Hand-over after the visit to the regional police bomb squad

They need a tracked bomb disposal robot: remotely driven, with one arm and gripper and a raised camera, so that nobody walks up to a suspect package. We expect 60 a year, ordered one or two at a time by individual squads. Each squad has a technician with hand tools, who must be able to take the arm off for repair.

**Getting there**
- Bus and train aisles: no wider than 550 mm. It can't turn round there, so it must work ahead and to both sides while standing.
- Van bay: no longer than 1.2 m with the arm folded inside that length or off.
- Four people carry it: 70 kg at most. Each handhold takes 300 N. It can be dragged with 600 N while its running gear is locked.
- At least 2 km/h on the flat, kerbs of 150 mm, stairs of 35 degrees.

**Working**
- 5 kg at full stretch, at least 900 mm beyond the front of the vehicle. Shelves up to 1.3 m.
- Grips anything from a single wire to a parcel 180 mm across, and turns it over either way without limit.
- The operator sees ahead, behind, all round from above, and what is being gripped.

**Supply and surroundings**
- 24 V, to suit their chargers. Three hours at a mean draw of 200 W.
- Outdoors in rain and mud, -10 to 50 °C.
- A stop button, or loss of the radio link, must stop every drive. The pictures must stay on, and the arm must not drop.

The maker is a machining and sheet-metal shop. It has no moulds or casting patterns of its own, and one fitter builds each robot from start to finish.

**Design reasoning**

**What the arm asks of everything else**

The arm sets most of the loads, so I start there. To reach 900 mm past the tracks from a pivot well back on the hull, I need well over a metre of arm. I take 420 mm for the upper arm, 540 mm for the forearm and 300 mm from wrist to fingertips, 1,260 mm in all.

At full stretch the payload puts 5 × 9.81 × 1.26 = 62 N m on the shoulder. I allow 8 kg for the arm, centred 0.64 m out, which adds 50 N m. The shoulder therefore needs 112 N m. The elbow needs about 63 N m and the wrist about 17 N m.

An arm fixed to the hull would save a turret, but then the vehicle has to aim it. At over a metre long, the vehicle can't swing round in an aisle. So the arm stands on a turret that turns 100 degrees each way. A crossed roller ring of 120 mm carries it, and its open middle takes the cables. A self-locking worm motor drives it at 30 N m. With the arm stretched out level, that holds it on a cross slope of about 15 degrees.

**Shoulder, elbow and wrist**

The shoulder is a single-start worm with a 36-tooth bronze wheel, driven by a 120 W planetary motor and rated at 130 N m. A lead angle of 4.8 degrees can't be trusted to lock when greased, so the motor has a brake. Its 0.4 N m through 91:1 gives 36 N m at the worm. The load can return at most 112 / 36 = 3.1 N m.

A second gearbox like this at the elbow is the obvious choice. Its wheel, worm and motor alone weigh 2 kg and would add 8 N m at the shoulder. I use a ball screw actuator instead, hung on trunnions 185 mm along the upper arm and pushing a 55 mm horn. The effective lever shrinks to 20.7 mm at the folded end and 21.6 mm at the straight end. The rated 90 N m therefore takes 90 / 0.0207 = 4.35 kN, which two angular contact bearings carry, one for each direction. The stroke is 102 mm.

The arm plates are 5 mm 7075, laser-cut. Bending at the shoulder's peak of 160 N m gives about 50 MPa at the web's screw holes. The alloy is chosen for the 21 mm driving squares, whose corners press on the plate with about 110 MPa in both directions.

The forearm is a 50 × 40 × 2 tube. The wrist motor sits at its elbow end, and a shaft inside the tube drives a smaller worm gearbox at the wrist, rated at 20 N m.

**A hand that rolls without a wire**

Endless roll would wear out any cable through the wrist, and a slip ring is one more thing to seal. I keep both motors and the camera on the part that doesn't roll. One motor turns a hollow spindle. The other turns a screw on the same axis, which pulls a rod and swings both fingers. The price is that the grip motor must follow whenever the hand rolls.

The rod's rated 1,100 N gives about 70 N at the tips. Holding 5 kg between rubber pads at a friction of 0.7 needs 49 / (2 × 0.7) = 35 N.

**Tracks, and getting power down to them**

Low wheels alone would butt against a 150 mm kerb, so the front idler is raised to 184 mm. Four wheels a side stand on the ground over 750 mm.

The drive axle lies 50 mm behind the hull's tail, so a motor in line with it would hang outside in the mud. I put the motors in the sealed rear box and bring the drive down through three spur gears of 20, 33 and 20 teeth. A chain would do it too, but it needs adjusting in a gap only 22 mm wide. At the rated 15 N m the teeth carry 15 / 0.020 = 750 N. They are hobbed from 16MnCr5, case-hardened, and run in grease.

A 35-degree stair needs 62 × 9.81 × sin 35° = 349 N. The tracks give 2 × 15 / 0.054 = 556 N at their rating.

**Making sixty a year**

The hull is a tub of 4 mm 5052, laser-cut and bent, with bulkheads welded in. Welding pulls it, so the seats for the track frames are faced, reamed and tapped afterwards. Housings are milled from 6061. The wheels, twenty to a robot, are turned. Flat parts with few fits are laser-cut. I buy the belts, worm sets, ball screw, bearings, motors and cameras.

**Power, stopping and cables**

Three hours at 200 W is 600 Wh. Lead-acid at about 35 Wh/kg would weigh 17 kg. Two 12.8 V, 30 Ah lithium iron phosphate batteries weigh 6.4 kg and hold 768 Wh.

The stop button and the radio's link contact open both the drive relay and the soft start. The feed to radios and cameras branches off ahead of these. Tracks, shoulder, elbow, wrist and roll have brakes that close without current.

The arm's harness rises through the turret and is tied on both sides of the turret, shoulder, elbow and wrist joints. A single 50-way plug joins it to the hull.

**Assembly and service**

The hull is welded and painted first. Drive cases, track frames and belts follow, then boards and batteries. The arm is built, wired and tested on its own deck, then lowered in and held by eight screws. A technician removes it the same way. Bridge, mast and lid come last.

**Check against the brief**

- Width: met, 480 mm over the hub caps.
- Length: the vehicle without its arm meets it, 1,066 mm from belt to tow bracket. The arm's folded position is to be tested; if it overhangs, it comes off for the van.
- Mass: my budget was 54 kg, but the parts as detailed add up to about 62 kg. That is inside 70 kg, to be weighed.
- Handholds: met by calculation in the bars. Their welded sockets and the 4 mm hull wall behind, which welding softens, are still to be worked out. The bent front bars see 300 × 174 / 170 = 307 MPa, hence 42CrMo4. The rear ones see 300 × 46 / 170 = 81 MPa in the bar. Their thinner neck decides the steel: once the shoulder has worked loose, the neck carries the load alone and sees 300 × 59 / 46.6 = 380 MPa. A stainless handle could then give way while four people carry the robot. The rear ones are therefore of quenched and tempered 42CrMo4 too, which yields at 650 MPa or more, and are painted like the front ones.
- Dragging: met for a level pull, missed for a steep one. Pulled level, 600 N bends the steel bracket with 138 MPa at its screw holes, and S355 yields at 355. Pulled 30 degrees upward, it sees (300 × 149.5 + 520 × 29.5) / 128 = 470 MPa. The 5 mm bracket must be thicker, and its pad and the tail plate checked for that pull.
- Reach: met, about 1,040 mm ahead of the tracks, and 100 degrees to either side. On the way round, the arm has to be lifted over the front handles. At a height of 1.3 m the tips still reach about 500 mm past the tracks.
- Payload: met at every joint with the load's centre at the fingertips. A parcel whose centre hangs more than 60 mm further out exceeds the wrist's rating. A 180 mm cube held by its near edges hangs about 75 mm further out, as the opened tips draw back by 15 mm, and asks 17 + 49 × 0.075 = 20.7 N m of the 20, so the wrist's drive must be rated higher. Over the side on level ground, 5 × 1.08 + 8 × 0.46 = 9.1 kg m works against 54 × 0.234 = 12.6 kg m. It stands, but a cross slope eats that margin. The controller therefore reads a tilt sensor on the power board, and shortens the reach until load and arm use at most three quarters of what holds the robot down.
- Grip: the tips open from 0 to 210 mm, and the roll is endless. At 180 mm the pads lean outward by 27 degrees and take a parcel by its edges. Pointing down, the hand then holds only 2 × 70 × (0.7 × cos 27° − sin 27°) = 24 N, and 5 kg slips out. The jaws need pads that swivel flat, and that hold is to be tested.
- Speed: met, 115 rpm × 0.34 m = 2.3 km/h.
- Kerbs and stairs: the force is there; grip and balance are to be tested. The weak spot is 32 mm of clearance under the drive cases, against 70 mm under the hull floor. Their thick lower walls are there to skid on.
- Supply: 25.6 V nominal. The squads' 24 V chargers need a setting for lithium iron phosphate, to be tested with their own.
- Endurance: met, 768 / 200 = 3.8 h when warm. At -10 °C it is to be tested.
- Rain, mud and heat: to be tested, above all the traction motors on long climbs. Their full torque is for stairs and turns, not for hours.
- Stopping: provided for as above, to be tested on every robot before the lid closes.
- Views: met, with front, rear, mast and hand cameras. The mast camera pans a full turn; the nearer antenna hides a strip behind the vehicle, where the rear camera looks.
- Arm removal: met, eight screws and one plug.

design.py (build123d, millimetres) builds the pieces and their assembly, and ends with product, the parts list, where each made piece names the folder of its shop programs. Its other words: bodies: what moves as one, the first standing still; joins: how the copies of a body hold; joints: a tree, each at 0 in the pose drawn; stops: copies that meet at the end of a range; loops: pins that close a linkage; couples: gears, screws, belts and cables; followers: pushed along until they touch; rolls: how it runs on the floor; order: each copy with the way it comes from, and how far; show: about six seconds of the product at work; along: threaded on before the wire is fixed; yearly: how many are made in a year; spec: the ratings, loads, sizes and flows of such a product; drives: what moves each axis; tools: tool points with their payload; harnesses: wires and cables with their ends, holds and runs, cut to length. Part 1 of 5:

FILE: design.py
"""Tracked bomb disposal robot: welded hull, two tracks, a five-axis arm with gripper, and a pan-tilt camera mast.

The robot faces -x; x = 0 is the first ground wheel. In the arm's frames X points along the link, Y up and Z to the robot's right.
"""
from collections import namedtuple
from contextlib import contextmanager
from math import acos, asin, atan2, cos, degrees, hypot, pi, radians, sin, sqrt, tan

from build123d import *


# ---------------------------------------------------------------- pose, degrees
SLEW, LIFT, HAND_DROP, CAMERA_DROP = -12, 70, 63, 15

# ---------------------------------------------------------------- standard parts
PITCH = {3: 0.5, 4: 0.7, 5: 0.8, 6: 1, 8: 1.25, 10: 1.5}
CORE = {3: 2.5, 4: 3.3, 5: 4.2, 6: 5, 8: 6.8, 10: 8.5}
CLEAR = {3: 3.4, 4: 4.5, 5: 5.5, 6: 6.6, 8: 9, 10: 10.5}
CAP_HEAD = {3: 5.5, 4: 7, 5: 8.5, 6: 10, 8: 13, 10: 16}
BUTTON_HEAD = {3: 5.7, 4: 7.6, 5: 9.5, 6: 10.5, 8: 14, 10: 17.5}
HEX_KEY = {3: 2, 4: 2.5, 5: 3, 6: 4, 8: 5, 10: 8}
SUNK_HEAD = 2.24  # ISO 10642 head, in diameters
SCREW_STANDARD = {"Cap": "ISO4762", "Button": "ISO7380", "Countersunk": "ISO10642", "Set": "ISO4026", "Hexagon": "ISO4017"}
BEARINGS = {"6002": (15, 32, 9), "6004": (20, 42, 12), "6006": (30, 55, 13), "6902": (15, 28, 7), "6804": (20, 32, 7),
            "6904": (20, 37, 9), "6801": (12, 21, 5), "688": (8, 16, 5), "7203": (17, 40, 12), "7200": (10, 30, 9), "708": (8, 22, 7)}
LEAD_IN = 0.5
SLIP = 0.02  # off the radius of a pilot or a sliding shaft
SQUARE_PLAY = 0.08  # off a driving square
TIGHT = {3: 2.99, 4: 3.98, 5: 4.98, 6: 5.98, 8: 7.98}  # undersize reamers for pressed dowels
KEY_DEPTH = {2: 1.2, 3: 1.8, 5: 3, 6: 3.5, 7: 4}  # DIN 6885 seats, by the key's height

# ---------------------------------------------------------------- hull
HULL_HALF, WALL, BEND_R = 103, 4, 5
INSIDE = HULL_HALF - WALL
NOSE_X, BAY_X, BOX_X, TAIL_X = -24, 164, 480, 700
FLOOR_Z, FRONT_Z, RAIL_Z, BOX_Z = 70, 192, 205, 250
RIM_T, DECK_RIM_W, BOX_RIM_T, RIM_W, LID_T = 6, 18, 10, 14, 3
GASKET_T, LID_STOP_T, LID_STOP_D = 3, 2, 7  # the foam is squeezed down to rings round the screws
CROSSMEMBERS, FRAME_STUB, CROSSMEMBER_D = [(125, 106), (440, 106)], (575, 95), 25
FRAME_MOUNTS, PILOT_D, PILOT_L = [*CROSSMEMBERS, FRAME_STUB], 15, 5  # each track frame sits on three pilots
FRAME_WASHER = (10.5, 25, 4)  # DIN 7349
POST_X, POST_D, POST_Y = (570, 665), 12, HULL_HALF + 10
SOCKET_W, SOCKET_H, SOCKET_DEPTH, SOCKET_SCREW, SOCKET_STUB, SOCKET_Z = 20, 60, 30, 15, 48, 235
HANDLE_SOCKET_OUT = 15  # from the post's axis, so that the rear handle's thread ends inside its socket
HANDLE_X, HANDLE_RISE, HANDLE_SLOPE, HANDLE_RUN, HANDLE_OUT, HANDLE_R = 20, 62, 25, 132, 96, 24
GRIP_D, GRIP_L = 22, 90
BATTERY, BATTERY_X, BATTERY_Y = (181, 77, 167), 264, 51
BATTERY_PLAY, CUSHION_W, CUSHION_H = 6, 8, 10  # the cases come up to 2 mm off their size; foam pushes each into the front outer corner of its pocket
BATTERY_FRAME = (-96, 102, 189, 6)  # front, rear, width and height
BATTERY_POLES, FUSE_HOLDER, FUSE_Z = [(70, -20), (70, 20)], (20, 42, 50), 130
STRAP_X, STRAP_T, STRAP_W, STRAP_H, STRAP_HALF = 280, 2, 40, 13, 106
STRAP_PAD_T, PAD_SQUEEZE = 10, 3.5  # it still clamps the lowest case by 1.5 mm
STRAP_Z = FLOOR_Z + WALL + BATTERY[2] + STRAP_PAD_T - PAD_SQUEEZE
STRAP_POST = (20, 10, STRAP_Z - RAIL_Z)  # on the rail, clear of the widest case
STRAP_SCREWS = [(0, side * (HULL_HALF - STRAP_POST[1] / 2)) for side in (-1, 1)]
TOW_L, TOW_W, TOW_H, TOW_T, TOW_BEND_R, TOW_PAD_T = 157, 44, 44, 5, 8, 8
TOW_Z, TOW_Y, TOW_SCREWS = 92, -32, [(-12, 32), (12, 32)]
REAR_CAMERA, REAR_CAMERA_SCREWS = (12, 158), [(0, -48), (0, 48)]
REAR_CAMERA_LEAD = 32
FRONT_CAMERA, STOP_BUTTON, ISOLATOR = (-45, 140), (-48, 222), (-35, 222)
BATTERY_SOCKET, MAST_GLAND = (-75, 234), (618, 190)
TRUNK_Z = (92, 205)  # glands in the front and the rear bulkhead
DRAINS, BREATHER = [(BAY_X + 30, 0), (BOX_X - 80, 0)], (80, 60)  # in the open bay and under the turret
AERIAL_GLANDS = [(-80, 232), (80, 232)]
RADIO, RADIO_AT, RADIO_SCREWS = (76, 46, 16), (548, 222), [(-30, 0), (6, 0)]
FLANGE_SCREWS = [(x, y) for x in (-11.5, 11.5) for y in (-11.5, 11.5)]  # M17 and M23 flange receptacles
DECK_SCREWS = [(x, y) for x in (NOSE_X + 9, 40, 100, BAY_X - 9) for y in (8 - HULL_HALF, HULL_HALF - 8)]
LID_SCREWS = [(x, y) for x in (BOX_X + 6, (BOX_X + TAIL_X) / 2, TAIL_X - 6) for y in (6 - HULL_HALF, HULL_HALF - 6)] + [(BOX_X + 6, 0), (TAIL_X - 6, 0)]

# ---------------------------------------------------------------- electronics
TRAY, TRAY_X, TRAY_Z, STANDOFF_H, BOARD_T = (186, 172, 3), 590, 150, 10, 1.6
TRAY_TIES = [(575, -6), (575, 6)]
TRAY_POSTS = [(510, -22), (510, 22), (668, -22), (668, 22)]
AXIS_BOARD, AXIS_BOARDS_AT = (104, 70), [(551, -49, 0), (551, 49, 180)]
POWER_BOARD, POWER_BOARD_AT = (72, 166), (645, 0, 0)
AXIS_BOARD_HOLES = [(x, y) for x in (-47, 47) for y in (-30, 30)]
POWER_BOARD_HOLES = [(x, y) for x in (-31, 31) for y in (-78, 0, 78)]
TRAY_WINDOWS = [(w, 36, (x, y)) for w, x in ((70, AXIS_BOARDS_AT[0][0]), (40, POWER_BOARD_AT[0])) for y in (-52, 52)]
RESISTOR, RESISTOR_X, RESISTOR_FOOT_T = (65, 47.5, 24), 610, 4
RESISTOR_SCREWS = [(x, y) for x in (-17.5, 17.5) for y in (-18.5, 18.5)]

# ---------------------------------------------------------------- running gear; z runs outward from a track's middle
TRACK_Y, TRACK_W, TRACK_PITCH, DRIVE_TEETH = 182, 104, 20, 17
RIB_H, RIB_W, RIB_TIP, BELT_T = 7, 10, 6, 3
LUG_R, LUG_H, LUG_HALF = 5, 4.5, 43  # the wheels run on smooth lanes beside the lugs
GUIDE_IN, GUIDE_H, GUIDE_TIP, GUIDE_LEAD = 35.5, 12, 2.5, (1.5, 4)  # a guide horn on each end of a lug runs inside the wheels' rims
PITCH_R = DRIVE_TEETH * TRACK_PITCH / (2 * pi)
AXLE_Z = RIB_H + BELT_T / 2 + PITCH_R
WHEEL_STEP = 250
ROAD_AXLES = [(k * WHEEL_STEP, AXLE_Z) for k in range(3)]
DRIVE_AXLE, IDLER = (3 * WHEEL_STEP, AXLE_Z), (-126, 184)
WHEEL_R, IDLER_R = PITCH_R - BELT_T / 2, 65
FLANGE_R, IDLER_FLANGE_R = 55, 68  # within the belt's back, so that they clear the road on a worn tread too
FRAME_IN, FRAME_T, TUBE_FLANGE = 29, 3, 9
FRAME_OUT = FRAME_IN + FRAME_T
TEETH_IN, LANE_IN, FLANGE_IN, WHEEL_OUT, WHEEL_WEB = 34, LUG_HALF + 1, 53, 57, 3
HUB_CAP_D, END_WASHER_D, CAP_T, AXLE_SQUARE = 62, 30, 5, 11
TENSION_SLOPE, TENSION_BLOCK, JACK_L = 11, 104, 120
TENSION_TRAVEL = (-16, 12)  # forward takes up 31 mm of belt, and back leaves 21 mm of slack to fit it
FRAME_SPACERS = [(350, 128), (640, 62)]
FRAME_R, FRAME_NOSE_R, JACK_WINDOW = 40, 48, (115, 160, 40)
STRIP_SOLE, STRIP_LEG, STRIP_WALL, STRIP_MITRE, STRIP_SCREW_Y = 5, 15, 2, 30, 9
Strip = namedtuple("Strip", "start length screws pitch")  # start: from the wheel before it
WEAR_STRIP, RAMP_STRIP, RETURN_STRIP = Strip(35, 180, 2, 70), Strip(14, 135, 2, 44), Strip(235, 540, 4, 160)
FINAL_MODULE, FINAL_TEETH, FINAL_FACE, FINAL_SPAN, FINAL_SLOPE = 2, (20, 33), 10, 105, 29  # motor and axle have like gears, with a larger one between
TRACTION = (DRIVE_AXLE[0] - FINAL_SPAN * cos(radians(FINAL_SLOPE)), AXLE_Z + FINAL_SPAN * sin(radians(FINAL_SLOPE)))
TRACTION_SCREWS = [(x, y) for x in (-22, 22) for y in (-22, 22)]
TRACTION_PILOT, DRIVE_SPIGOT_D = 32, 40
DRIVE_CASE_R = (44.5, 30.5, 43.5)  # round the motor's, the axle's and the middle gear
DRIVE_CASE_H, DRIVE_WALL, DRIVE_FLOOR, DRIVE_FOOT_T, DRIVE_FOOT_R, DRIVE_COVER_T = 17, 7, 4, 6, 51, 3
GEAR_Z = (DRIVE_CASE_H + DRIVE_FLOOR - FINAL_FACE) / 2  # from the hull's side
GEAR_WASHER_D, GEAR_WASHER_T = 25, 3.5  # GN 184
GEAR_HUB_D, SEAL_COLLAR_D, GEAR_POST_TIP = 30, 45, 12
DRIVE_END = TRACK_Y - HULL_HALF - GEAR_Z - GEAR_WASHER_T
DRIVE_KEYS = [(42, 16), (-51, 32)]  # middle and length, DIN 6885 6 x 6

# ---------------------------------------------------------------- turret
TURRET_X, DECK_T = 80, 10
DECK_Z = FRONT_Z + RIM_T
RING, RING_INNER_PCD, RING_OUTER_PCD, RING_PILOT, RING_SINK = (55, 120, 15), 65, 105, 1.5, 5.4  # crossed roller ring RU85
RING_Z = DECK_Z + RING_PILOT - RING[2]
TABLE_D, TABLE_H, TABLE_HUB_D, TABLE_BORE, TABLE_PCD, TURRET_PLATE_T = 150, 18.5, 80, 46, 132, 8
TURRET_MODULE, TURRET_TEETH, PINION_ANGLE = 1.5, (18, 64), 125
TURRET_GEAR_H, TURRET_SPACER_L, MOTOR_PLATE_T = 14.5, 39, 4
TURRET_SPACERS = [(-61, 42), (-61, 76), (0, 76)]
TURRET_SWING, STOP_R, STOP_ANGLE = 100, 83, 108
TURRET_GLAND, GLAND_POT, GLAND_POT_Z = (14, 0), (9, 15, 17), 8  # the pot's throat, diameter and depth
DECK_CORD, DECK_GROOVE, DECK_SEAL_IN, DECK_SEAL_R = 3, (3.9, 2.3), 14.5, 10
SOCKET_BRACKET, SOCKET_BRACKET_AT, SOCKET_BRACKET_SCREWS = (23, 38, 86), (-14, -72.5), (19, 31)
HARNESS_POST, HARNESS_POST_L = (48, -72.5), 45
D_SUB_Z, D_SUB_SHELL, D_SUB_SCREWS = 48, (11, 52.4), 61.1  # IEC 60807-3, 50 contacts

# ---------------------------------------------------------------- grease-packed worm gearboxes of shoulder and wrist
WormBox = namedtuple("WormBox", "module teeth centres half below above wide bearing thrust face hub thread neck pin pocket square key keys screw cover_screws cap_screws")
SHOULDER = WormBox(module=2.5, teeth=36, centres=60, half=54, below=56, above=86, wide=28, bearing="6006", thrust="7203", face=20, hub=(48, 26), thread=22, neck=22, pin=(5, 20, -30),
                   pocket=99, square=21, key=(8, 7, 25), keys=2, screw=4, cover_screws=((-45, -47), (45, -47), (-45, 32), (45, 32)), cap_screws=(19, 19))
WRIST = WormBox(module=1.5, teeth=30, centres=31.5, half=31, below=30, above=46.5, wide=20, bearing="6902", thrust="708", face=12, hub=(27, 22), thread=11, neck=12.4, pin=(3, 12, -15.5),
                pocket=51, square=10, key=(5, 5, 20), keys=1, screw=3, cover_screws=((-24, -24), (24, -24), (-25, 15), (25, 15)), cap_screws=(10, 12))
LEAD_ANGLE, WORM_BACKLASH, COVER_T, SPACER_T, SPIGOT_H = 4.8, 0.12, 4, 3, 4
SHIM_T, SHIM_BORE = 1, {"7203": 28, "708": 16}  # DIN 988; each pack is made up to leave its worm 0.01 to 0.04 mm of end float
SHOULDER_AHEAD = 58
SHOULDER_FEET = [(x, z) for x in (-35, 35) for z in (-20, 10)]
ADAPTER_T, MOTOR_FLANGE_T = 12, 6
TAIL_L, TAIL_HALF, TAIL_LOW, TAIL_TOP, TAIL_T, TAIL_END_T = 226, 25, -30, 64, 3, 10
TAIL_SCREWS = [(-SHOULDER.half - ADAPTER_T / 2, y) for y in (-20, 24)] + [(TAIL_END_T / 2 - TAIL_L, y) for y in (-20, 40)]
TURRET_SOCKET = (-92, 10)

# ---------------------------------------------------------------- upper arm and elbow actuator
UPPER_ARM, ARM_IN, ARM_T, ARM_HALF = 420, 29, 5, 25
WEB_FROM, WEB_TO, WEB_T = 118, 370, 8
WEB_SCREWS = [(x, WEB_T / 2 - ARM_HALF) for x in (130, 206, 282, 358)]
WEB_MOUNT = [(WEB_SCREWS[1][0], z) for z in (-13, 13)]  # two screws for a tool's bracket
TRUNNION, HORN_R, HORN_ANGLE = (185, 50), 55, 155
TRUNNION_BUSH, TRUNNION_WASHER = (14, 16, 22, 6), (6.4, 18, 1.6)  # ISO 3547 and ISO 7093
ELBOW_RANGE = (-70, 65)
CARRIER, CARRIER_FROM, CARRIER_TO = (38, 55.2), -9, 25
CARRIER_SCREWS = [(x, y) for x in (-12, 12) for y in (-23, 23)]
ACTUATOR_TEETH, ACTUATOR_PLATE_T, ACTUATOR_COVER_H, LEAD = 36, 4, 23, 4
TUBE_FROM, TUBE_TO, ROD_D, ROD_L, EYE_DROP, EYE_W = 16, 164, 18, 133, 18, 37.8
TUBE_THREAD, GUIDE_THREAD, NUT_THREAD = 30, 28, 20  # each of pitch 1

# ---------------------------------------------------------------- forearm
FOREARM, TUBE, TUBE_WALL, TUBE_Y, TUBE_X = 540, (50, 40), 2, 45, 148
BUSH_FLANGE_T, ELBOW_PLAY = 1, 0.4
CHEEK_T = ARM_IN - TUBE[1] / 2 - BUSH_FLANGE_T - ELBOW_PLAY / 2  # faced to size
SHAFT_Y, ROOT_X, ROOT_POCKET, ROOT_HOLE, PLUG_L, WRIST_PLUG_L, PLUG_PLAY = 55, 78, (83, 118), 19, 40, 32, 0.8
WRIST_Y = SHAFT_Y - WRIST.centres
ROOT_SCREWS = [(87, 28), (107, 28), (139, 28), (139, 42)]
PULLEY_TEETH, BELT_PITCH, BELT_TEETH, BELT_X = 20, 3, 53, 110  # GT3 3M
PULLEY_R = PULLEY_TEETH * BELT_PITCH / (2 * pi) - 0.4
WRIST_MOTOR_X, WRIST_MOTOR_Y, BRACKET_T = 127, 48, 10
BELT_TAKE_UP, BRACKET_SINK = 1.2, 2  # the motor shifts in oversize holes
WRIST_MOTOR_Z = -sqrt(((BELT_TEETH - PULLEY_TEETH) * BELT_PITCH / 2) ** 2 - (SHAFT_Y - WRIST_MOTOR_Y) ** 2)
CHEEK_OUT = TUBE[1] / 2 + CHEEK_T
BELT_COVER, BELT_COVER_SCREWS = (57, 44, 42), [(66, 34), (66, 62)]
BRACKET_SCREWS = [(WRIST_MOTOR_X - BRACKET_T / 2, y) for y in (31, 64)]

# ---------------------------------------------------------------- hand; z runs from the wrist axis to the fingertips
HAND_CHEEK_T, HAND_PLATE_Z, CASE_Z = 6, 58, 66
CASE_H, CASE_BOSS_D, CASE_BOSS_H, CASE_ROOM = 24, 44, 36, 20
PINION_BOSS_D, PINION_BOSS_H = 25.5, 28
HAND_TEETH = (28, 54)  # module 1
HAND_CENTRES = sum(HAND_TEETH) / 2
CASE_SCREWS = [(x, y) for x in (-25, 25) for y in (-24, 24)]
CASE_DOWELS = [(19.5, 33), (-19.5, -33)]
SPINDLE_TOP, CLIP_Z, CLIP_T, SPINDLE_FACE, SPINDLE_SQUARE = 8.9, 11.5, 1.3, 42, 14  # from the case's rim
SPINDLE_SCREWS = [(x, y) for x in (-10, 10) for y in (-12.5, 12.5)]
PIVOT_X, PIVOT_Z, PALM_W, FINGER_T, LEVER_T, PIN_UP = 20, 127, 35, 15, 5, 6.2
KNUCKLE, FINGER_END, TIP_Z, JAW_GAP = (57, 8), (20, 128), 300, 20
JAW_SCREWS = [tuple(e + (k - e) * f for k, e in zip(KNUCKLE, FINGER_END)) for f in (0.02, 0.12)]
JAW_W, JAW_LAND, JAW_NOTCH, NOTCH_SLOPE, FLANK_PAD, PAD_T = 36, 8, 34, 20, 15, 3
GRIP_RANGE = (-1.3, 12)
HAND_CAMERA, HAND_CAMERA_AT, HAND_CAMERA_TILT, HAND_CAMERA_SCREWS = (36, 40, 42), (66, 56), 14, [(-10, 0), (10, 0)]
HAND_BRIDGE, HAND_TOP, HAND_BRIDGE_T = (8, 84), 76, 6
HAND_BRIDGE_SCREWS = [(x, HAND_TOP - HAND_BRIDGE_T / 2) for x in (16, 42)]

# ---------------------------------------------------------------- bridge and mast
BRIDGE_Z, BRIDGE_T = 470, 8
ANTENNA_Y, ANTENNA_D, ANTENNA_L = 148, 24, 442
PAN_AT = (515, -158)
COLUMN_D, COLUMN_WALL, COLUMN_L, COLUMN_CAP_T, COLUMN_PORT = 50, 6, 150, 4, 100
STAY, STAY_Z, STAY_SCREWS, STAY_SEAT = (65, 20, 60), -68, (-18, 18), 31.5  # from the column's axis and top
YOKE_IN, YOKE_T, YOKE_W, TILT_H = 43, 4, 40, 68
CAMERA, HUB_SCREWS = (100, 56, 64), [(-13.5, 0), (13.5, 0)]
PAN_PIN, PAN_LUG, PAN_RING_SWING = (0, 30), (16, 36), 25.7
TILT_RANGE, TILT_PIN_ANGLE, TILT_STOP_R, TILT_STOP_PAST = (-45, 90), -135, 15, 16.5  # the pin meets its stops one degree past the range

# ---------------------------------------------------------------- gearmotors: diameter, length, pilot, screw circle, screw, shaft, shaft length
Gearmotor = namedtuple("Gearmotor", "d length pilot pcd screw shaft reach")
SHOULDER_MOTOR = Gearmotor(42, 165, 30, 0, 4, 10, 20)
ELBOW_MOTOR = Gearmotor(32, 132, 16, 26, 3, 8, 20)
WRIST_MOTOR = Gearmotor(36, 158, 18, 28, 3, 8, 29)
SMALL_MOTOR = Gearmotor(26, 72, 12, 21, 3, 6, 26)
ROLL_MOTOR = SMALL_MOTOR._replace(length=90)  # with its brake
# Worm gearmotors: width, height, length of the gear case, motor diameter and length, screws, screw size, shaft length
WormMotor = namedtuple("WormMotor", "w h length d motor screws screw reach")
TURRET_MOTOR = WormMotor(40, 34, 58, 31, 56, ((-14, -14), (-14, 14), (28, -14), (28, 14)), 4, 26)
TILT_MOTOR = WormMotor(32, 25, 46, 24, 34, ((-9, -9), (-9, 9), (24, -9), (24, 9)), 3, 13)

# ---------------------------------------------------------------- cable tie mounts
TURRET_TIE, TURRET_TIE_TURN = (30, -52), -145
ARM_TIES = [(125, 2), (215, 6), (340, 6)]
SIDE_TIE, SIDE_TIE_SLOPE = (440, 40), 30  # on the forearm's left side
ELBOW_TIE, TOP_TIES = (104, -8), [(215, -8), (335, -8)]  # x and z, on top of the root block and the tube
HAND_TIE, HAND_PORT, PORT_D = (22, -21), (44, -17), 7
YOKE_TIE = (9, -26)

UP, DOWN = (0, 0, 1), (0, 0, -1)
X_POS, X_NEG, Y_POS, Y_NEG = (1, 0, 0), (-1, 0, 0), (0, 1, 0), (0, -1, 0)
CUT = Mode.SUBTRACT
STANDING, HANGING = (Align.CENTER, Align.CENTER, Align.MIN), (Align.CENTER, Align.CENTER, Align.MAX)


# ================================================================ places
def frame(origin, z=UP, x=None):
    return Location(Plane(origin=origin, x_dir=x or (X_POS if abs(z[0]) < 0.5 else Y_POS), z_dir=z))


def point(place, *xyz):
    return [round(v, 4) for v in (place * Pos(*xyz)).position]


def toward(place, way=UP):
    return [round(v, 7) for v in (place * Pos(*way)).position - place.position]


def polar(r, angle, about=(0, 0)):
    return about[0] + r * cos(radians(angle)), about[1] + r * sin(radians(angle))


def circle_of(d, count, start=0, about=(0, 0)):
    return [polar(d / 2, start + 360 * k / count, about) for k in range(count)]


def shifted(points, by):
    return [(x + by[0], y + by[1]) for x, y in points]


def spots(points, z, way=UP):
    """Mouths of holes in a face at height z; each place's Z points out of the metal."""
    return [frame((x, y, z), way) for x, y in points]


def facing(points, way):
    return [frame(p, way) for p in points]


def both_sides(points, half):
    return spots(points, half) + spots(points, -half, DOWN)


def meshing(direction, teeth, partner_teeth):
    """Turn of a gear that lies in that direction from a partner with a tooth on +X."""
    return direction + 180 + 180 / teeth + direction * partner_teeth / teeth


# ================================================================ features
def rod(d, z0, z1, at=(0, 0), mode=Mode.ADD):
    with Locations((*at, z0)):
        Cylinder(d / 2, z1 - z0, align=STANDING, mode=mode)


def block(x0, x1, y0, y1, z0, z1, r=0, mode=Mode.ADD, plane=Plane.XY):
    with BuildSketch(plane.offset(z0)) as base:
        with Locations(((x0 + x1) / 2, (y0 + y1) / 2)):
            RectangleRounded(x1 - x0, y1 - y0, r) if r else Rectangle(x1 - x0, y1 - y0)
    extrude(base.sketch, z1 - z0, dir=plane.z_dir, mode=mode)


def slab(w, h, z0, z1, r=0, at=(0, 0), mode=Mode.ADD, plane=Plane.XY):
    block(at[0] - w / 2, at[0] + w / 2, at[1] - h / 2, at[1] + h / 2, z0, z1, r, mode, plane)


def prism(face, z0, z1, mode=Mode.ADD, plane=Plane.XY):
    extrude(plane.offset(z0) * face, z1 - z0, dir=plane.z_dir, mode=mode)


def holes(places, d, depth):
    with Locations(*places):
        Cylinder(d / 2, depth, align=HANGING, mode=CUT)


def drilled(places, d, depth):
    """Blind holes that end in the drill's point."""
    holes(places, d, depth)
    with Locations(*[p * Pos(0, 0, -depth) for p in places]):
        Cone(0, d / 2, 0.3 * d, align=HANGING, mode=CUT)


def tapped(places, m, depth):
    """Blind threads, drilled three pitches deeper."""
    holes(places, m, depth)
    holes(places, CORE[m], depth + 3 * PITCH[m])


def mouths(places, d, top):
    with Locations(*places):
        Cone(d / 2, top / 2, (top - d) / 2, align=HANGING, mode=CUT)


def sunk(places, m, depth):
    holes(places, CLEAR[m], depth)
    mouths(places, CLEAR[m], SUNK_HEAD * m)


def seat(place, d, depth):
    """A bore that fits, with its lead-in."""
    holes([place], d, depth)
    mouths([place], d, d + 2 * LEAD_IN)


def flats(across, z0, z1):
    """A driving square on a shaft."""
    with BuildSketch(Plane.XY.offset(z0)) as waste:
        Circle(across)
        Rectangle(across - SQUARE_PLAY, across - SQUARE_PLAY, mode=CUT)
    extrude(waste.sketch, z1 - z0, mode=CUT)


def keyseat(d, width, height, length, z, turn=Rot()):
    """DIN 6885 seat on the shaft's +X side."""
    prism(slot((0, z - (length - width) / 2), (0, z + (length - width) / 2), width), d / 2 - KEY_DEPTH[height], d, CUT, Plane(turn * Location(Plane.YZ)))


def key_top(d, height):
    return d / 2 + height - KEY_DEPTH[height]


def keyway_top(d, height):
    return key_top(d, height) + 0.3


def keyway(d, width, height, z0, z1):
    block(0, keyway_top(d, height), -width / 2, width / 2, z0, z1, mode=CUT)


def band_normals(circles):
    """The outward direction of a taut band between each circle (x, y, r) and the next; they are listed anticlockwise."""
    return [degrees(atan2(b[1] - a[1], b[0] - a[0]) - acos((a[2] - b[2]) / hypot(b[0] - a[0], b[1] - a[1])))
            for a, b in zip(circles, circles[1:] + circles[:1])]


def band(circles):
    """The face that such a band encloses."""
    normals = band_normals(circles)
    edges = []
    for k, (a, b) in enumerate(zip(circles, circles[1:] + circles[:1])):
        sweep_angle = (normals[k] - normals[k - 1]) % 360
        edges.append(Edge.make_three_point_arc(*(polar(a[2], normals[k - 1] + f * sweep_angle, a) for f in (0, 0.5, 1))))
        edges.append(Edge.make_line(polar(a[2], normals[k], a), polar(b[2], normals[k], b)))
    return Face(Wire(edges))


def slot(a, b, width):
    return band([(*a, width / 2), (*b, width / 2)])


def outline(corners, r=0):
    face = Face(Wire.make_polygon(corners))
    return face.fillet_2d(r, face.vertices()) if r else face


def chamfered(profile):
    """The corners (r, z) of a turned profile; a third number chamfers that corner."""
    corners = []
    for before, here, after in zip(profile[-1:] + profile, profile, profile[1:] + profile[:1]):
        for other in (before, after) if len(here) == 3 else ():
            f = here[2] / hypot(other[0] - here[0], other[1] - here[1])
            corners.append((here[0] + f * (other[0] - here[0]), here[1] + f * (other[1] - here[1])))
        corners += [here] if len(here) == 2 else []
    return corners


def turned(profile):
    revolve(Plane.XZ * outline(chamfered(profile)), Axis.Z)


def ring(bore, d, z0, z1, edge=0.3):
    return [(bore / 2, z0), (d / 2, z0, edge), (d / 2, z1, edge), (bore / 2, z1)]


def backlash(module):
    return 0.1 * module


def gear_face(module, teeth, helix=0):
    """Involute teeth of 20 degrees, one of them on +X."""
    pitch = module * teeth / 2 / cos(radians(helix))
    base, root, tip = pitch * cos(radians(20)), pitch - 1.25 * module, pitch + module

    def half(r):
        roll = acos(min(base / r, 1))
        return degrees(pi / 2 / teeth - backlash(module) / 2 / pitch + tan(radians(20)) - radians(20) - tan(roll) + roll)

    edges = []
    for k in range(teeth):
        a, b = 360 * k / teeth, 360 * (k + 1) / teeth
        edges += [Edge.make_three_point_arc(*(polar(r, a - half(r)) for r in (root, pitch, tip))),
                  Edge.make_line(polar(tip, a - half(tip)), polar(tip, a + half(tip))),
                  Edge.make_three_point_arc(*(polar(r, a + half(r)) for r in (tip, pitch, root))),
                  Edge.make_line(polar(root, a + half(root)), polar(root, b - half(root)))]
    return Face(Wire(edges))


def cut_teeth(module, teeth, z0, z1):
    prism(Face(Wire.make_circle(module * (teeth / 2 + 2)), [gear_face(module, teeth).outer_wire()]), z0, z1, CUT)


def stations(face, count, start):
    """Places at even steps round a face's rim, the first at start; X runs along the rim and Y inward."""
    rim = face.outer_wire()
    first, middle, places = rim.param_at_point((*start, 0)), face.center(), []
    for k in range(count):
        here, along = rim.position_at((first + k / count) % 1), rim.tangent_at((first + k / count) % 1)
        places.append(Location(Plane(here, x_dir=along if along.cross(middle - here).Z > 0 else -along, z_dir=UP)))
    return places


# ================================================================ hull
def make_hull_tub():
    side = [(NOSE_X, FLOOR_Z), (TAIL_X, FLOOR_Z), (TAIL_X, RAIL_Z), (BAY_X + 20, RAIL_Z), (BAY_X + 6, FRONT_Z), (NOSE_X, FRONT_Z)]
    with BuildPart() as tub:
        block(-HULL_HALF, HULL_HALF, FLOOR_Z, 2 * BOX_Z, NOSE_X, TAIL_X, BEND_R + WALL, plane=Plane.YZ)
        block(-INSIDE, INSIDE, FLOOR_Z + WALL, 2 * BOX_Z - WALL, NOSE_X, TAIL_X, BEND_R, CUT, Plane.YZ)
        prism(outline(side), -HULL_HALF, HULL_HALF, Mode.INTERSECT, Plane.XZ)
        holes([SIDE_VIEW * p for p in both_sides(CROSSMEMBERS, HULL_HALF)], CROSSMEMBER_D + 0.3, WALL)
        holes([SIDE_VIEW * p for p in both_sides([FRAME_STUB], HULL_HALF)], CROSSMEMBER_D, WALL)
        holes([SIDE_VIEW * p for p in both_sides([TRACTION], HULL_HALF)], DRIVE_SPIGOT_D + 1.5, WALL)
        holes([SIDE_VIEW * p for p in both_sides(shifted(TRACTION_SCREWS, TRACTION), HULL_HALF)], CLEAR[6], WALL)
        # The drive cases' screw and dowel holes are made after welding, in the jig of the track frames' seats.
        holes([DRIVE_CASE_AT * p for p in both_sides(DRIVE_CASE_SCREWS, HULL_HALF)], 5, WALL)
        holes([DRIVE_CASE_AT * p for p in both_sides(DRIVE_CASE_DOWELS, HULL_HALF)], 6, WALL)
        holes([SIDE_VIEW * p for p in spots([MAST_GLAND], HULL_HALF)], 12, WALL)  # M12x1.5 gland
        holes(spots(DRAINS, FLOOR_Z + WALL), 9, WALL)
        holes(spots([BREATHER], FLOOR_Z + WALL), 12, WALL)  # M12x1.5
        holes(spots(TRAY_POSTS, FLOOR_Z + WALL), CLEAR[4], WALL)
        holes(spots(shifted(RESISTOR_SCREWS, (RESISTOR_X, 0)), FLOOR_Z + WALL), 4, WALL)
    return tub.part


def make_box_side():
    with BuildPart() as side:
        block(BOX_X, TAIL_X, RAIL_Z, BOX_Z, 0, WALL)
        holes(spots(shifted(RADIO_SCREWS, RADIO_AT), WALL), CLEAR[4], WALL)
    return side.part


def bulkhead(top):
    """A wall across the tub: X is the hull's y, Y its z."""
    block(-INSIDE, INSIDE, FLOOR_Z + WALL, top + 2 * BEND_R, 0, WALL, BEND_R + 0.5)
    block(-INSIDE, INSIDE, top, top + 2 * BEND_R, 0, WALL, mode=CUT)


def make_nose_plate():
    with BuildPart() as plate:
        bulkhead(FRONT_Z)
        holes(spots([FRONT_CAMERA], WALL), 16, WALL)
    return plate.part


def make_front_bulkhead():
    with BuildPart() as plate:
        bulkhead(FRONT_Z)
        holes(spots([(0, TRUNK_Z[0])], WALL), 16, WALL)  # M16x1.5 gland
    return plate.part


def make_rear_bulkhead():
    with BuildPart() as plate:
        bulkhead(BOX_Z)
        holes(spots([(0, TRUNK_Z[1])], WALL), 16, WALL)  # M16x1.5 gland
        holes(spots([BATTERY_SOCKET], WALL), 23.3, WALL)
        holes(spots(shifted(FLANGE_SCREWS, BATTERY_SOCKET), WALL), 3, WALL)
        holes(spots([ISOLATOR], WALL), 22.3, WALL)  # IEC 60947 panel hole
    return plate.part


def make_tail_plate():
    with BuildPart() as plate:
        bulkhead(BOX_Z)
        holes(spots([STOP_BUTTON], WALL), 22.3, WALL)  # IEC 60947 panel hole
        holes(spots(AERIAL_GLANDS, WALL), 12, WALL)  # M12x1.5 glands
        holes(spots(shifted(REAR_CAMERA_SCREWS, REAR_CAMERA), WALL), 4, WALL)
        holes(spots(shifted([(0, REAR_CAMERA_LEAD)], REAR_CAMERA), WALL), 14, WALL)
    return plate.part


def rim(x0, x1, thickness, width=RIM_W):
    block(x0, x1, -HULL_HALF, HULL_HALF, 0, thickness, 2)
    block(x0 + width, x1 - width, width - HULL_HALF, HULL_HALF - width, 0, thickness, 3, CUT)


def make_deck_rim():
    with BuildPart() as part:
        rim(NOSE_X, BAY_X, RIM_T, DECK_RIM_W)
        holes(spots(DECK_SCREWS, RIM_T), 5, RIM_T)
    return part.part


def make_box_rim():
    with BuildPart() as part:
        rim(BOX_X, TAIL_X, BOX_RIM_T)
        tapped(spots(LID_SCREWS, BOX_RIM_T), 4, 6.2)
    return part.part


def make_lid_gasket():
    with BuildPart() as gasket:
        rim(BOX_X, TAIL_X, GASKET_T)
        holes(spots(LID_SCREWS, GASKET_T), LID_STOP_D + 0.5, GASKET_T)
    return gasket.part


def make_box_lid():
    with BuildPart() as lid:
        block(BOX_X, TAIL_X, -HULL_HALF, HULL_HALF, 0, LID_T, 2)
        holes(spots(LID_SCREWS, LID_T), CLEAR[4], LID_T)
    return lid.part


CROSSMEMBER_HALF = TRACK_Y - FRAME_OUT


def frame_seats(ends):
    """Faced, reamed and tapped after welding."""
    drilled(ends, PILOT_D - 0.5, PILOT_L + 1)
    holes(ends, PILOT_D, PILOT_L + 1)
    tapped(ends, 10, 26.5)


def make_crossmember():
    with BuildPart() as bar:
        rod(CROSSMEMBER_D, -CROSSMEMBER_HALF, CROSSMEMBER_HALF)
        frame_seats(both_sides([(0, 0)], CROSSMEMBER_HALF))
    return bar.part


def make_frame_stub():
    with BuildPart() as stub:
        rod(CROSSMEMBER_D, INSIDE, CROSSMEMBER_HALF)
        frame_seats([Pos(0, 0, CROSSMEMBER_HALF)])
    return stub.part


def post_socket(out):
    """Every hole ends inside it, so that no drill reaches the hull."""
    block(-SOCKET_W / 2, SOCKET_W / 2, -SOCKET_W / 2, out, -SOCKET_H, 0)
    drilled([Pos()], POST_D + 0.1, SOCKET_DEPTH)
    holes(facing([(0, out, -SOCKET_SCREW)], Y_POS), CLEAR[5], out)


def make_post_socket():
    with BuildPart() as socket:
        post_socket(SOCKET_W / 2)
    return socket.part


HANDLE_MOUTH, HANDLE_THREAD = frame((0, HANDLE_SOCKET_OUT, -SOCKET_STUB), Y_POS), 18.3


def make_handle_socket():
    with BuildPart() as socket:
        post_socket(HANDLE_SOCKET_OUT)
        holes([HANDLE_MOUTH], 10, HANDLE_THREAD)
        drilled([HANDLE_MOUTH], CORE[10], HANDLE_THREAD + 1.6 * PITCH[10])
    return socket.part


def make_battery_frame():
    front, rear, width, thickness = BATTERY_FRAME
    x, y = BATTERY[0] / 2, BATTERY[1] / 2
    with BuildPart() as part:
        block(front, rear, -width / 2, width / 2, 0, thickness, 4)
        for side in (-1, 1):
            block(-x - 0.2, x + BATTERY_PLAY, *sorted((side * (BATTERY_Y - y - BATTERY_PLAY), side * (BATTERY_Y + y + 0.2))), 0, thickness, 1, CUT)
        holes(spots(shifted(DRAINS[:1], (-BATTERY_X, 0)), thickness), 6.5, thickness)
    return part.part


def make_battery_cushion():
    """An angle of foam on the rear and the inner side of a pocket, as it is before the battery goes in."""
    x, y = BATTERY[0] / 2 + BATTERY_PLAY, BATTERY[1] / 2 + BATTERY_PLAY
    with BuildPart() as cushion:
        block(10 - x, x, y - CUSHION_W, y, 0, CUSHION_H, 1)
        block(x - CUSHION_W, x, 10 - y, y, 0, CUSHION_H, 1)
    return cushion.part


def make_battery_strap():
    with BuildPart() as strap:
        block(-STRAP_W / 2, STRAP_W / 2, 0, 2 * STRAP_H, -STRAP_HALF, STRAP_HALF, 2 * STRAP_T, plane=Plane.XZ)
        block(STRAP_T - STRAP_W / 2, STRAP_W / 2 - STRAP_T, STRAP_T, 3 * STRAP_H, -STRAP_HALF, STRAP_HALF, STRAP_T, CUT, Plane.XZ)
        slab(STRAP_W, 2 * STRAP_HALF, 0, STRAP_H, mode=Mode.INTERSECT)
        holes(spots(STRAP_SCREWS, STRAP_T), CLEAR[6], STRAP_T)
    return strap.part


def make_strap_post():
    with BuildPart() as post:
        slab(*STRAP_POST[:2], -STRAP_POST[2], 0)
        tapped([Pos()], 5, 14)
    return post.part


def make_strap_pad():
    with BuildPart() as pad:
        slab(STRAP_W - 4, 2 * BATTERY_Y + BATTERY[1] - 10, 0, STRAP_PAD_T, 3)
    return pad.part


def make_tow_pad():
    with BuildPart() as pad:
        block(-TOW_W / 2, TOW_W / 2, TOW_T, TOW_H + 2, 0, TOW_PAD_T, 4)
        holes(spots(TOW_SCREWS, TOW_PAD_T), 6, TOW_PAD_T)
    return pad.part


def make_tow_bracket():
    with BuildPart() as bracket:
        block(0, 2 * TOW_L, 0, 2 * TOW_H, -TOW_W / 2, TOW_W / 2, TOW_BEND_R + TOW_T, plane=Plane.XZ)
        block(TOW_T, 3 * TOW_L, TOW_T, 3 * TOW_H, -TOW_W / 2, TOW_W / 2, TOW_BEND_R, CUT, Plane.XZ)
        prism(slot((-TOW_W, 0), (TOW_L - TOW_W / 2, 0), TOW_W), 0, TOW_H, Mode.INTERSECT)
        holes(spots([(TOW_L - TOW_W / 2, 0)], TOW_T), 26, TOW_T)
        prism(slot((45, 0), (100, 0), 14), 0, TOW_T, CUT)
        holes(facing([(TOW_T, y, z) for y, z in TOW_SCREWS], X_POS), CLEAR[6], TOW_T)
    return bracket.part


def make_right_handle():
    slope = Vector(-cos(radians(HANDLE_SLOPE)), 0, sin(radians(HANDLE_SLOPE)))
    lead = HANDLE_R * tan(radians(90 - HANDLE_SLOPE) / 2)
    knee = Vector(0, 0, HANDLE_RISE + lead)
    corner = knee + slope * (lead + HANDLE_RUN + HANDLE_R)
    with BuildPart() as handle:
        with BuildLine() as path:
            rise = Line((0, 0, 0), (0, 0, HANDLE_RISE))
            TangentArc(rise @ 1, knee + slope * lead, tangent=UP)
            run = Line(knee + slope * lead, corner - slope * HANDLE_R)
            TangentArc(run @ 1, corner + Vector(0, HANDLE_R, 0), tangent=slope)
            Line(corner + Vector(0, HANDLE_R, 0), corner + Vector(0, HANDLE_R + HANDLE_OUT, 0))
        with BuildSketch():
            Circle(POST_D / 2)
        sweep(path=path.wire())
        holes(facing([(0, POST_D / 2, SOCKET_DEPTH - SOCKET_SCREW)], Y_POS), 5, POST_D)
    return handle.part


def make_left_handle():
    return mirror(make_right_handle(), Plane.XZ)


REAR_HANDLE = [(0, -16), (5, -16, 1), (5, -3), (3.9, -3), (3.9, 0), (7.5, 0), (7.5, 10, 0.5), (POST_D / 2, 10), (POST_D / 2, 8 + GRIP_L, 1), (0, 8 + GRIP_L)]


def make_rear_handle():
    with BuildPart() as handle:
        turned(REAR_HANDLE)
        for x in (-8.5, 8.5):
            slab(4, 15, 0, 10, at=(x, 0), mode=CUT)  # spanner flats
    return handle.part


def make_hexagon_spacer(m, length):
    with BuildPart() as spacer:
        with BuildSketch():
            RegularPolygon(m, 6, major_radius=False)
        extrude(amount=length)
        holes([frame((0, 0, length)), frame((0, 0, 0), DOWN)], m, 3 * m)
    return spacer.part


BOARD_PLACES = [Pos(x, y, TRAY_Z + STANDOFF_H) * Rot(0, 0, turn) for x, y, turn in (*AXIS_BOARDS_AT, POWER_BOARD_AT)]
STANDOFFS = [tuple(point(place, x, y, 0)[:2]) for place, pattern in zip(BOARD_PLACES, (AXIS_BOARD_HOLES, AXIS_BOARD_HOLES, POWER_BOARD_HOLES)) for x, y in pattern]


def make_board_tray():
    with BuildPart() as tray:
        slab(TRAY[0], TRAY[1], 0, TRAY[2], 4, (TRAY_X, 0))
        prism(slot((530, 0), (548, 0), 24), 0, TRAY[2], CUT)
        for w, h, at in TRAY_WINDOWS:
            slab(w, h, 0, TRAY[2], 8, at, CUT)
        holes(spots(TRAY_POSTS, TRAY[2]), CLEAR[4], TRAY[2])
        holes(spots(TRAY_TIES, TRAY[2]), 3, TRAY[2])
        holes(spots(STANDOFFS, TRAY[2]), 4.2, TRAY[2])
    return tray.part


def make_axis_board():
    with BuildPart() as board:
        slab(*AXIS_BOARD, 0, BOARD_T)
        holes(spots(AXIS_BOARD_HOLES, BOARD_T), 3.2, BOARD_T)
    return board.part


def make_power_board():
    with BuildPart() as board:
        slab(*POWER_BOARD, 0, BOARD_T)
        holes(spots(POWER_BOARD_HOLES, BOARD_T), 3.2, BOARD_T)
    return board.part


# ================================================================ running gear
def spigot_d(size):
    return BEARINGS[size][1] + 4


def tube_screws(size, about=(0, 0)):
    return circle_of(spigot_d(size) + 12, 2, 90, about)


def behind_idler(distance, start=IDLER):
    return polar(distance, -TENSION_SLOPE, start)


def strip_screws(s):
    return [(s.length / 2 + (k - (s.screws - 1) / 2) * s.pitch, STRIP_SCREW_Y) for k in range(s.screws)]


FRAME_CORNERS = [(*ROAD_AXLES[0], FRAME_R), (*DRIVE_AXLE, FRAME_R), (*IDLER, FRAME_NOSE_R)]
# X runs along each straight edge of a frame plate, and Y inward.
SOLE_EDGE, TOP_EDGE, RAMP_EDGE = (Pos(*polar(corner[2], normal, corner)) * Rot(0, 0, normal + 90) for corner, normal in zip(FRAME_CORNERS, band_normals(FRAME_CORNERS)))
STRIPS = {"Wear strip": (WEAR_STRIP, [SOLE_EDGE * Pos(x + WEAR_STRIP.start, 0) for x, _ in ROAD_AXLES]),
          "Ramp strip": (RAMP_STRIP, [RAMP_EDGE * Pos(RAMP_STRIP.start, 0)]), "Return strip": (RETURN_STRIP, [TOP_EDGE * Pos(RETURN_STRIP.start, 0)])}
STRIP_HOLES = [point(place, *p, 0)[:2] for s, places in STRIPS.values() for place in places for p in strip_screws(s)]


def make_frame_plate():
    start, end, height = JACK_WINDOW
    window = outline([(start, -height / 2), (end, -height / 2), (end, height / 2), (start, height / 2)], 4)
    with BuildPart() as plate:
        prism(band(FRAME_CORNERS), 0, FRAME_T)
        for size, axles in (("6002", ROAD_AXLES), ("6004", [DRIVE_AXLE])):
            holes(spots(axles, FRAME_T), spigot_d(size) + 0.2, FRAME_T)
            holes(spots([p for axle in axles for p in tube_screws(size, axle)], FRAME_T), CLEAR[5], FRAME_T)
        for start, width in [(IDLER, spigot_d("6002") + 0.2)] + [(p, CLEAR[5]) for p in tube_screws("6002", IDLER)]:
            prism(slot(*(behind_idler(way, start) for way in TENSION_TRAVEL), width), 0, FRAME_T, CUT)
        prism(slot(behind_idler(140), behind_idler(205), 20), 0, FRAME_T, CUT)
        prism(Pos(*IDLER) * Rot(0, 0, -TENSION_SLOPE) * window, 0, FRAME_T, CUT)  # a spanner reaches the jack screw's head and its lock nut
        holes(spots([*FRAME_SPACERS, behind_idler(TENSION_BLOCK)], FRAME_T), CLEAR[8], FRAME_T)
        holes(spots(FRAME_MOUNTS, FRAME_T), PILOT_D + 0.2, FRAME_T)
        holes(spots(STRIP_HOLES, FRAME_T), 4, FRAME_T)
    return plate.part


STRIP_HALF = [(-STRIP_SOLE, FRAME_T / 2 + STRIP_WALL), (STRIP_LEG, FRAME_T / 2 + STRIP_WALL), (STRIP_LEG, FRAME_T / 2), (0, FRAME_T / 2)]
STRIP_SECTION = STRIP_HALF + [(y, -z) for y, z in reversed(STRIP_HALF)]


def wear_strip(s):
    """A bar cap on a frame plate's edge: the lugs slide on it where a kerb lifts the belt, or where it sags."""
    low, high = (y * tan(radians(STRIP_MITRE)) for y in (-STRIP_SOLE, STRIP_LEG))
    with BuildPart() as strip:
        prism(outline(STRIP_SECTION), -high, s.length + high, plane=Plane.YZ)
        prism(outline([(-low, -STRIP_SOLE), (s.length + low, -STRIP_SOLE), (s.length + high, STRIP_LEG), (-high, STRIP_LEG)]), -2 * FRAME_T, 2 * FRAME_T, Mode.INTERSECT)
        holes(both_sides(strip_screws(s), FRAME_T / 2 + STRIP_WALL), CLEAR[4], STRIP_WALL)
    return strip.part


def make_wear_strip():
    return wear_strip(WEAR_STRIP)


def make_ramp_strip():
    return wear_strip(RAMP_STRIP)


def make_return_strip():
    return wear_strip(RETURN_STRIP)


def tube_profile(size):
    _, d, width = BEARINGS[size]
    half = [(spigot_d(size) / 2, FRAME_IN - TUBE_FLANGE), (d / 2 + 13, FRAME_IN - TUBE_FLANGE), (d / 2 + 13, FRAME_IN, 0.5), (spigot_d(size) / 2, FRAME_IN),
            (spigot_d(size) / 2, FRAME_OUT, LEAD_IN), (d / 2, FRAME_OUT, LEAD_IN), (d / 2, FRAME_OUT - width - 0.15), (d / 2 - 2, FRAME_OUT - width - 0.15)]
    return half + [(r, -z, *edge) for r, z, *edge in reversed(half)]


def bearing_tube(size):
    with BuildPart() as tube:
        turned(tube_profile(size))
        slab(spigot_d(size) + 4, 2 * FRAME_R, -FRAME_OUT, FRAME_OUT, mode=Mode.INTERSECT)
        holes(both_sides(tube_screws(size), FRAME_IN), 5, TUBE_FLANGE)
    return tube.part


def make_bearing_tube():
    return bearing_tube("6002")


def make_drive_bearing_tube():
    return bearing_tube("6004")


AXLE_END = FLANGE_IN - 0.5


def axle_profile(size, inner_end, waisted=False):
    d, _, width = BEARINGS[size]
    collar = FRAME_OUT - width
    half = [(d / 2 - 0.5, collar - 4), (d / 2 + 2, collar - 4)] * waisted + [(d / 2 + 2, collar, 0.3), (d / 2, collar)]
    return [(0, -inner_end), (d / 2, -inner_end, LEAD_IN), *((r, -z, *edge) for r, z, *edge in reversed(half)), *half, (d / 2, AXLE_END, LEAD_IN), (0, AXLE_END)]


WHEEL_AXLE, DRIVE_SHAFT = axle_profile("6002", AXLE_END, True), axle_profile("6004", DRIVE_END - 0.5)


def make_wheel_axle():
    with BuildPart() as axle:
        turned(WHEEL_AXLE)
        flats(AXLE_SQUARE, FRAME_OUT - 0.5, AXLE_END)
        flats(AXLE_SQUARE, -AXLE_END, 0.5 - FRAME_OUT)
        tapped(both_sides([(0, 0)], AXLE_END), 6, 12.5)
    return axle.part


def make_drive_axle():
    with BuildPart() as axle:
        turned(DRIVE_SHAFT)
        for z, length in DRIVE_KEYS:
            keyseat(20, 6, 6, length, z)
        tapped([frame((0, 0, AXLE_END))], 6, 12.5)
        tapped([frame((0, 0, 0.5 - DRIVE_END), DOWN)], 5, 13.5)
    return axle.part


def wheel_profile(tread, flange, bore, hub, face):
    return [(bore / 2, FRAME_OUT), (hub / 2, FRAME_OUT, 0.3), (hub / 2, face), (tread, face, 1), (tread, FLANGE_IN), (flange, FLANGE_IN, 0.5),
            (flange, WHEEL_OUT, 1), (flange - 14, WHEEL_OUT, 2), (flange - 14, FLANGE_IN), (bore / 2, FLANGE_IN)]


ROAD_WHEEL = wheel_profile(WHEEL_R, FLANGE_R, AXLE_SQUARE, 20, LANE_IN)
IDLER_WHEEL = wheel_profile(IDLER_R, IDLER_FLANGE_R, AXLE_SQUARE, 20, LANE_IN)
DRIVE_WHEEL = wheel_profile(WHEEL_R, FLANGE_R, 20 + 2 * SLIP, 26, TEETH_IN)
KEY_HOLES, KEY_HOLE_D = tube_screws("6002"), 6.5


def hollow_wheel(profile, rim_r):
    turned(profile)
    prism(Face(Wire.make_circle(rim_r), [Wire.make_circle(18)]), TEETH_IN, FLANGE_IN - WHEEL_WEB, CUT)
    # A pin spanner lines these up with the hub cap's; a hexagon key passes both to the screws that clamp the bearing tube.
    holes(spots(KEY_HOLES, FLANGE_IN), KEY_HOLE_D, WHEEL_WEB)

def make_road_wheel():
    with BuildPart() as wheel:
        hollow_wheel(ROAD_WHEEL, WHEEL_R - 5)
        slab(AXLE_SQUARE, AXLE_SQUARE, FRAME_OUT, FLANGE_IN, mode=CUT)
    return wheel.part


def make_idler_wheel():
    with BuildPart() as wheel:
        hollow_wheel(IDLER_WHEEL, IDLER_R - 5)
        slab(AXLE_SQUARE, AXLE_SQUARE, FRAME_OUT, FLANGE_IN, mode=CUT)
    return wheel.part


def make_drive_wheel():
    with BuildPart() as wheel:
        hollow_wheel(DRIVE_WHEEL, 43)
        with BuildSketch(Plane.XY.offset(TEETH_IN)):  # the lugs and their horns enter between the teeth
            with PolarLocations(WHEEL_R, DRIVE_TEETH):
                Rectangle(2 * GUIDE_H, 2 * LUG_R + 0.8)
        extrude(amount=LANE_IN - TEETH_IN, mode=CUT)
        keyway(20, 6, 6, FRAME_OUT, FLANGE_IN)
    return wheel.part


def make_hub_cap():
    with BuildPart() as cap:
        rod(HUB_CAP_D, 0, CAP_T)
        sunk([Pos(0, 0, CAP_T)], 6, CAP_T)
        holes(spots(KEY_HOLES, CAP_T), KEY_HOLE_D, CAP_T)
    return cap.part


def make_end_washer():
    with BuildPart() as washer:
        rod(END_WASHER_D, 0, CAP_T)
        sunk([Pos(0, 0, CAP_T)], 6, CAP_T)
    return washer.part


PILOT_R = PILOT_D / 2 - SLIP
FRAME_SLEEVE = [(CLEAR[10] / 2, -FRAME_OUT - PILOT_L), (PILOT_R, -FRAME_OUT - PILOT_L, LEAD_IN), (PILOT_R, -FRAME_IN), (12, -FRAME_IN, 0.3), (12, FRAME_IN, 0.3),
                (PILOT_R, FRAME_IN), (PILOT_R, FRAME_OUT - 0.5, LEAD_IN), (CLEAR[10] / 2, FRAME_OUT - 0.5)]


def make_frame_sleeve():
    with BuildPart() as sleeve:
        turned(FRAME_SLEEVE)
    return sleeve.part


def make_frame_block():
    with BuildPart() as part:
        slab(20, 20, -FRAME_IN, FRAME_IN)
        tapped(both_sides([(0, 0)], FRAME_IN), 8, 15.5)
        holes(facing([(10, 0, 0)], X_POS), 8, 20)
    return part.part


def track_face(grow):
    return band([(*ROAD_AXLES[0], PITCH_R + grow), (*DRIVE_AXLE, PITCH_R + grow), (*IDLER, IDLER_R + BELT_T / 2 + grow)])


TRACK_LUGS = round(track_face(0).outer_wire().length / TRACK_PITCH)


def guide_horn():
    root, tip = BELT_T / 2, BELT_T / 2 + GUIDE_H
    with BuildPart() as horn:
        prism(outline([(-LUG_R, 0), (LUG_R, 0), (LUG_R, root), (GUIDE_TIP / 2, tip), (-GUIDE_TIP / 2, tip), (-LUG_R, root)]), GUIDE_IN, LUG_HALF)
        prism(outline([(tip - GUIDE_LEAD[1], LUG_HALF), (tip, LUG_HALF - GUIDE_LEAD[0]), (tip, LUG_HALF)]), -LUG_R, LUG_R, CUT, Plane.YZ)
    return horn.part


def make_track():
    places = stations(track_face(0), TRACK_LUGS, polar(PITCH_R, (180 - FINAL_SLOPE) % (360 / DRIVE_TEETH), DRIVE_AXLE))
    rib = outline([(-RIB_TIP / 2, -BELT_T / 2 - RIB_H), (RIB_TIP / 2, -BELT_T / 2 - RIB_H), (RIB_W / 2, 0), (-RIB_W / 2, 0)])
    horns = [guide_horn(), mirror(guide_horn(), Plane.XY)]
    with BuildPart() as track:
        with BuildSketch():
            add(track_face(BELT_T / 2))
            add(track_face(-BELT_T / 2), mode=CUT)
            add([place * rib for place in places])
        extrude(amount=TRACK_W / 2, both=True)
        with BuildSketch(Plane.XY.offset(-GUIDE_IN)):
            with Locations(*[p * Pos(0, BELT_T / 2) for p in places]):
                Circle(LUG_R)
            add(track_face(0), mode=Mode.INTERSECT)
            add(track_face(-BELT_T / 2 - LUG_H), mode=CUT)
        extrude(amount=2 * GUIDE_IN)
        add([place * horn for place in places for horn in horns])
    return track.part


# Final drive: three case-hardened gears in a sealed, grease-packed case. Their teeth bear 750 N at the rated torque and 1560 N when the brake holds.
AXLE_GEAR_AT = (FINAL_SPAN, 0)
MIDDLE_GEAR_RISE = degrees(acos(FINAL_SPAN / (FINAL_MODULE * sum(FINAL_TEETH))))
MIDDLE_GEAR_AT = polar(FINAL_MODULE * sum(FINAL_TEETH) / 2, MIDDLE_GEAR_RISE)
KeyedGear = namedtuple("KeyedGear", "bore key length")
MOTOR_GEAR, AXLE_GEAR = KeyedGear(14, 5, GEAR_Z + FINAL_FACE), KeyedGear(20, 6, DRIVE_END + GEAR_WASHER_T - FLANGE_IN)
MIDDLE_GEAR_BORE, MIDDLE_GEAR_LIP = BEARINGS["6904"][1] - 0.02, FINAL_FACE - BEARINGS["6904"][2]  # N7


def tip_r(module, teeth):
    return module * (teeth / 2 + 1)


def keyed_gear_profile(g, stock=0):
    bore, length = g.bore - 2 * stock, g.length
    tip, recess = tip_r(FINAL_MODULE, FINAL_TEETH[0]), GEAR_WASHER_D / 2 + 0.3
    return [(bore / 2, GEAR_WASHER_T), (recess, GEAR_WASHER_T), (recess, 0), (tip, 0, LEAD_IN), (tip, FINAL_FACE, LEAD_IN), (GEAR_HUB_D / 2, FINAL_FACE),
            (GEAR_HUB_D / 2, length, 0.3), (bore / 2, length, LEAD_IN)]


def keyed_gear(g):
    with BuildPart() as gear:
        turned(keyed_gear_profile(g))
        cut_teeth(FINAL_MODULE, FINAL_TEETH[0], 0, FINAL_FACE)
        keyway(g.bore, g.key, g.key, 0, g.length)
    return gear.part


def make_motor_gear():
    return keyed_gear(MOTOR_GEAR)


def make_axle_gear():
    return keyed_gear(AXLE_GEAR)


def middle_gear_profile(stock=0):
    tip, r, lip = tip_r(FINAL_MODULE, FINAL_TEETH[1]), MIDDLE_GEAR_BORE / 2 - stock, BEARINGS["6904"][1] / 2 - 1.5
    return [(lip, 0), (tip, 0, LEAD_IN), (tip, FINAL_FACE, LEAD_IN), (r, FINAL_FACE, LEAD_IN + stock), (r, MIDDLE_GEAR_LIP), (lip, MIDDLE_GEAR_LIP)]


def make_middle_gear():
    with BuildPart() as gear:
        turned(middle_gear_profile())
        cut_teeth(FINAL_MODULE, FINAL_TEETH[1], 0, FINAL_FACE)
    return gear.part


def make_gear_washer():
    with BuildPart() as washer:
        rod(GEAR_WASHER_D, 0, GEAR_WASHER_T)
        sunk([Pos(0, 0, GEAR_WASHER_T)], 5, GEAR_WASHER_T)
    return washer.part


DRIVE_FOOT = [polar(DRIVE_FOOT_R, a) for a in (87, 104, 162, 220, 237)]
DRIVE_CASE_SCREWS, DRIVE_CASE_DOWELS = DRIVE_FOOT[::2], DRIVE_FOOT[1::2]
# None of the cover's screw heads lies under the wheel's flange or the V-ring's lip.
DRIVE_COVER_SCREWS = ([polar(DRIVE_CASE_R[0] - DRIVE_WALL / 2, a) for a in (100, 180, 260)] + [polar(DRIVE_CASE_R[2] - DRIVE_WALL / 2, 90, MIDDLE_GEAR_AT), (44, -35.5)]
                      + [polar(34, a, AXLE_GEAR_AT) for a in (-120, 0, 105)])
POST_SPACER = (20.1, 25, DRIVE_CASE_H - GEAR_Z - FINAL_FACE)
V_RING_W = TRACK_Y - FLANGE_IN - HULL_HALF - DRIVE_CASE_H - DRIVE_COVER_T


def drive_case_circles(inset=0):
    return [(*at, r - inset) for at, r in zip(((0, 0), AXLE_GEAR_AT, MIDDLE_GEAR_AT), DRIVE_CASE_R)]


def drive_case_outline():
    motor, axle, middle = drive_case_circles()
    return band([motor, axle, (*DRIVE_COVER_SCREWS[-2], 5), axle, middle])
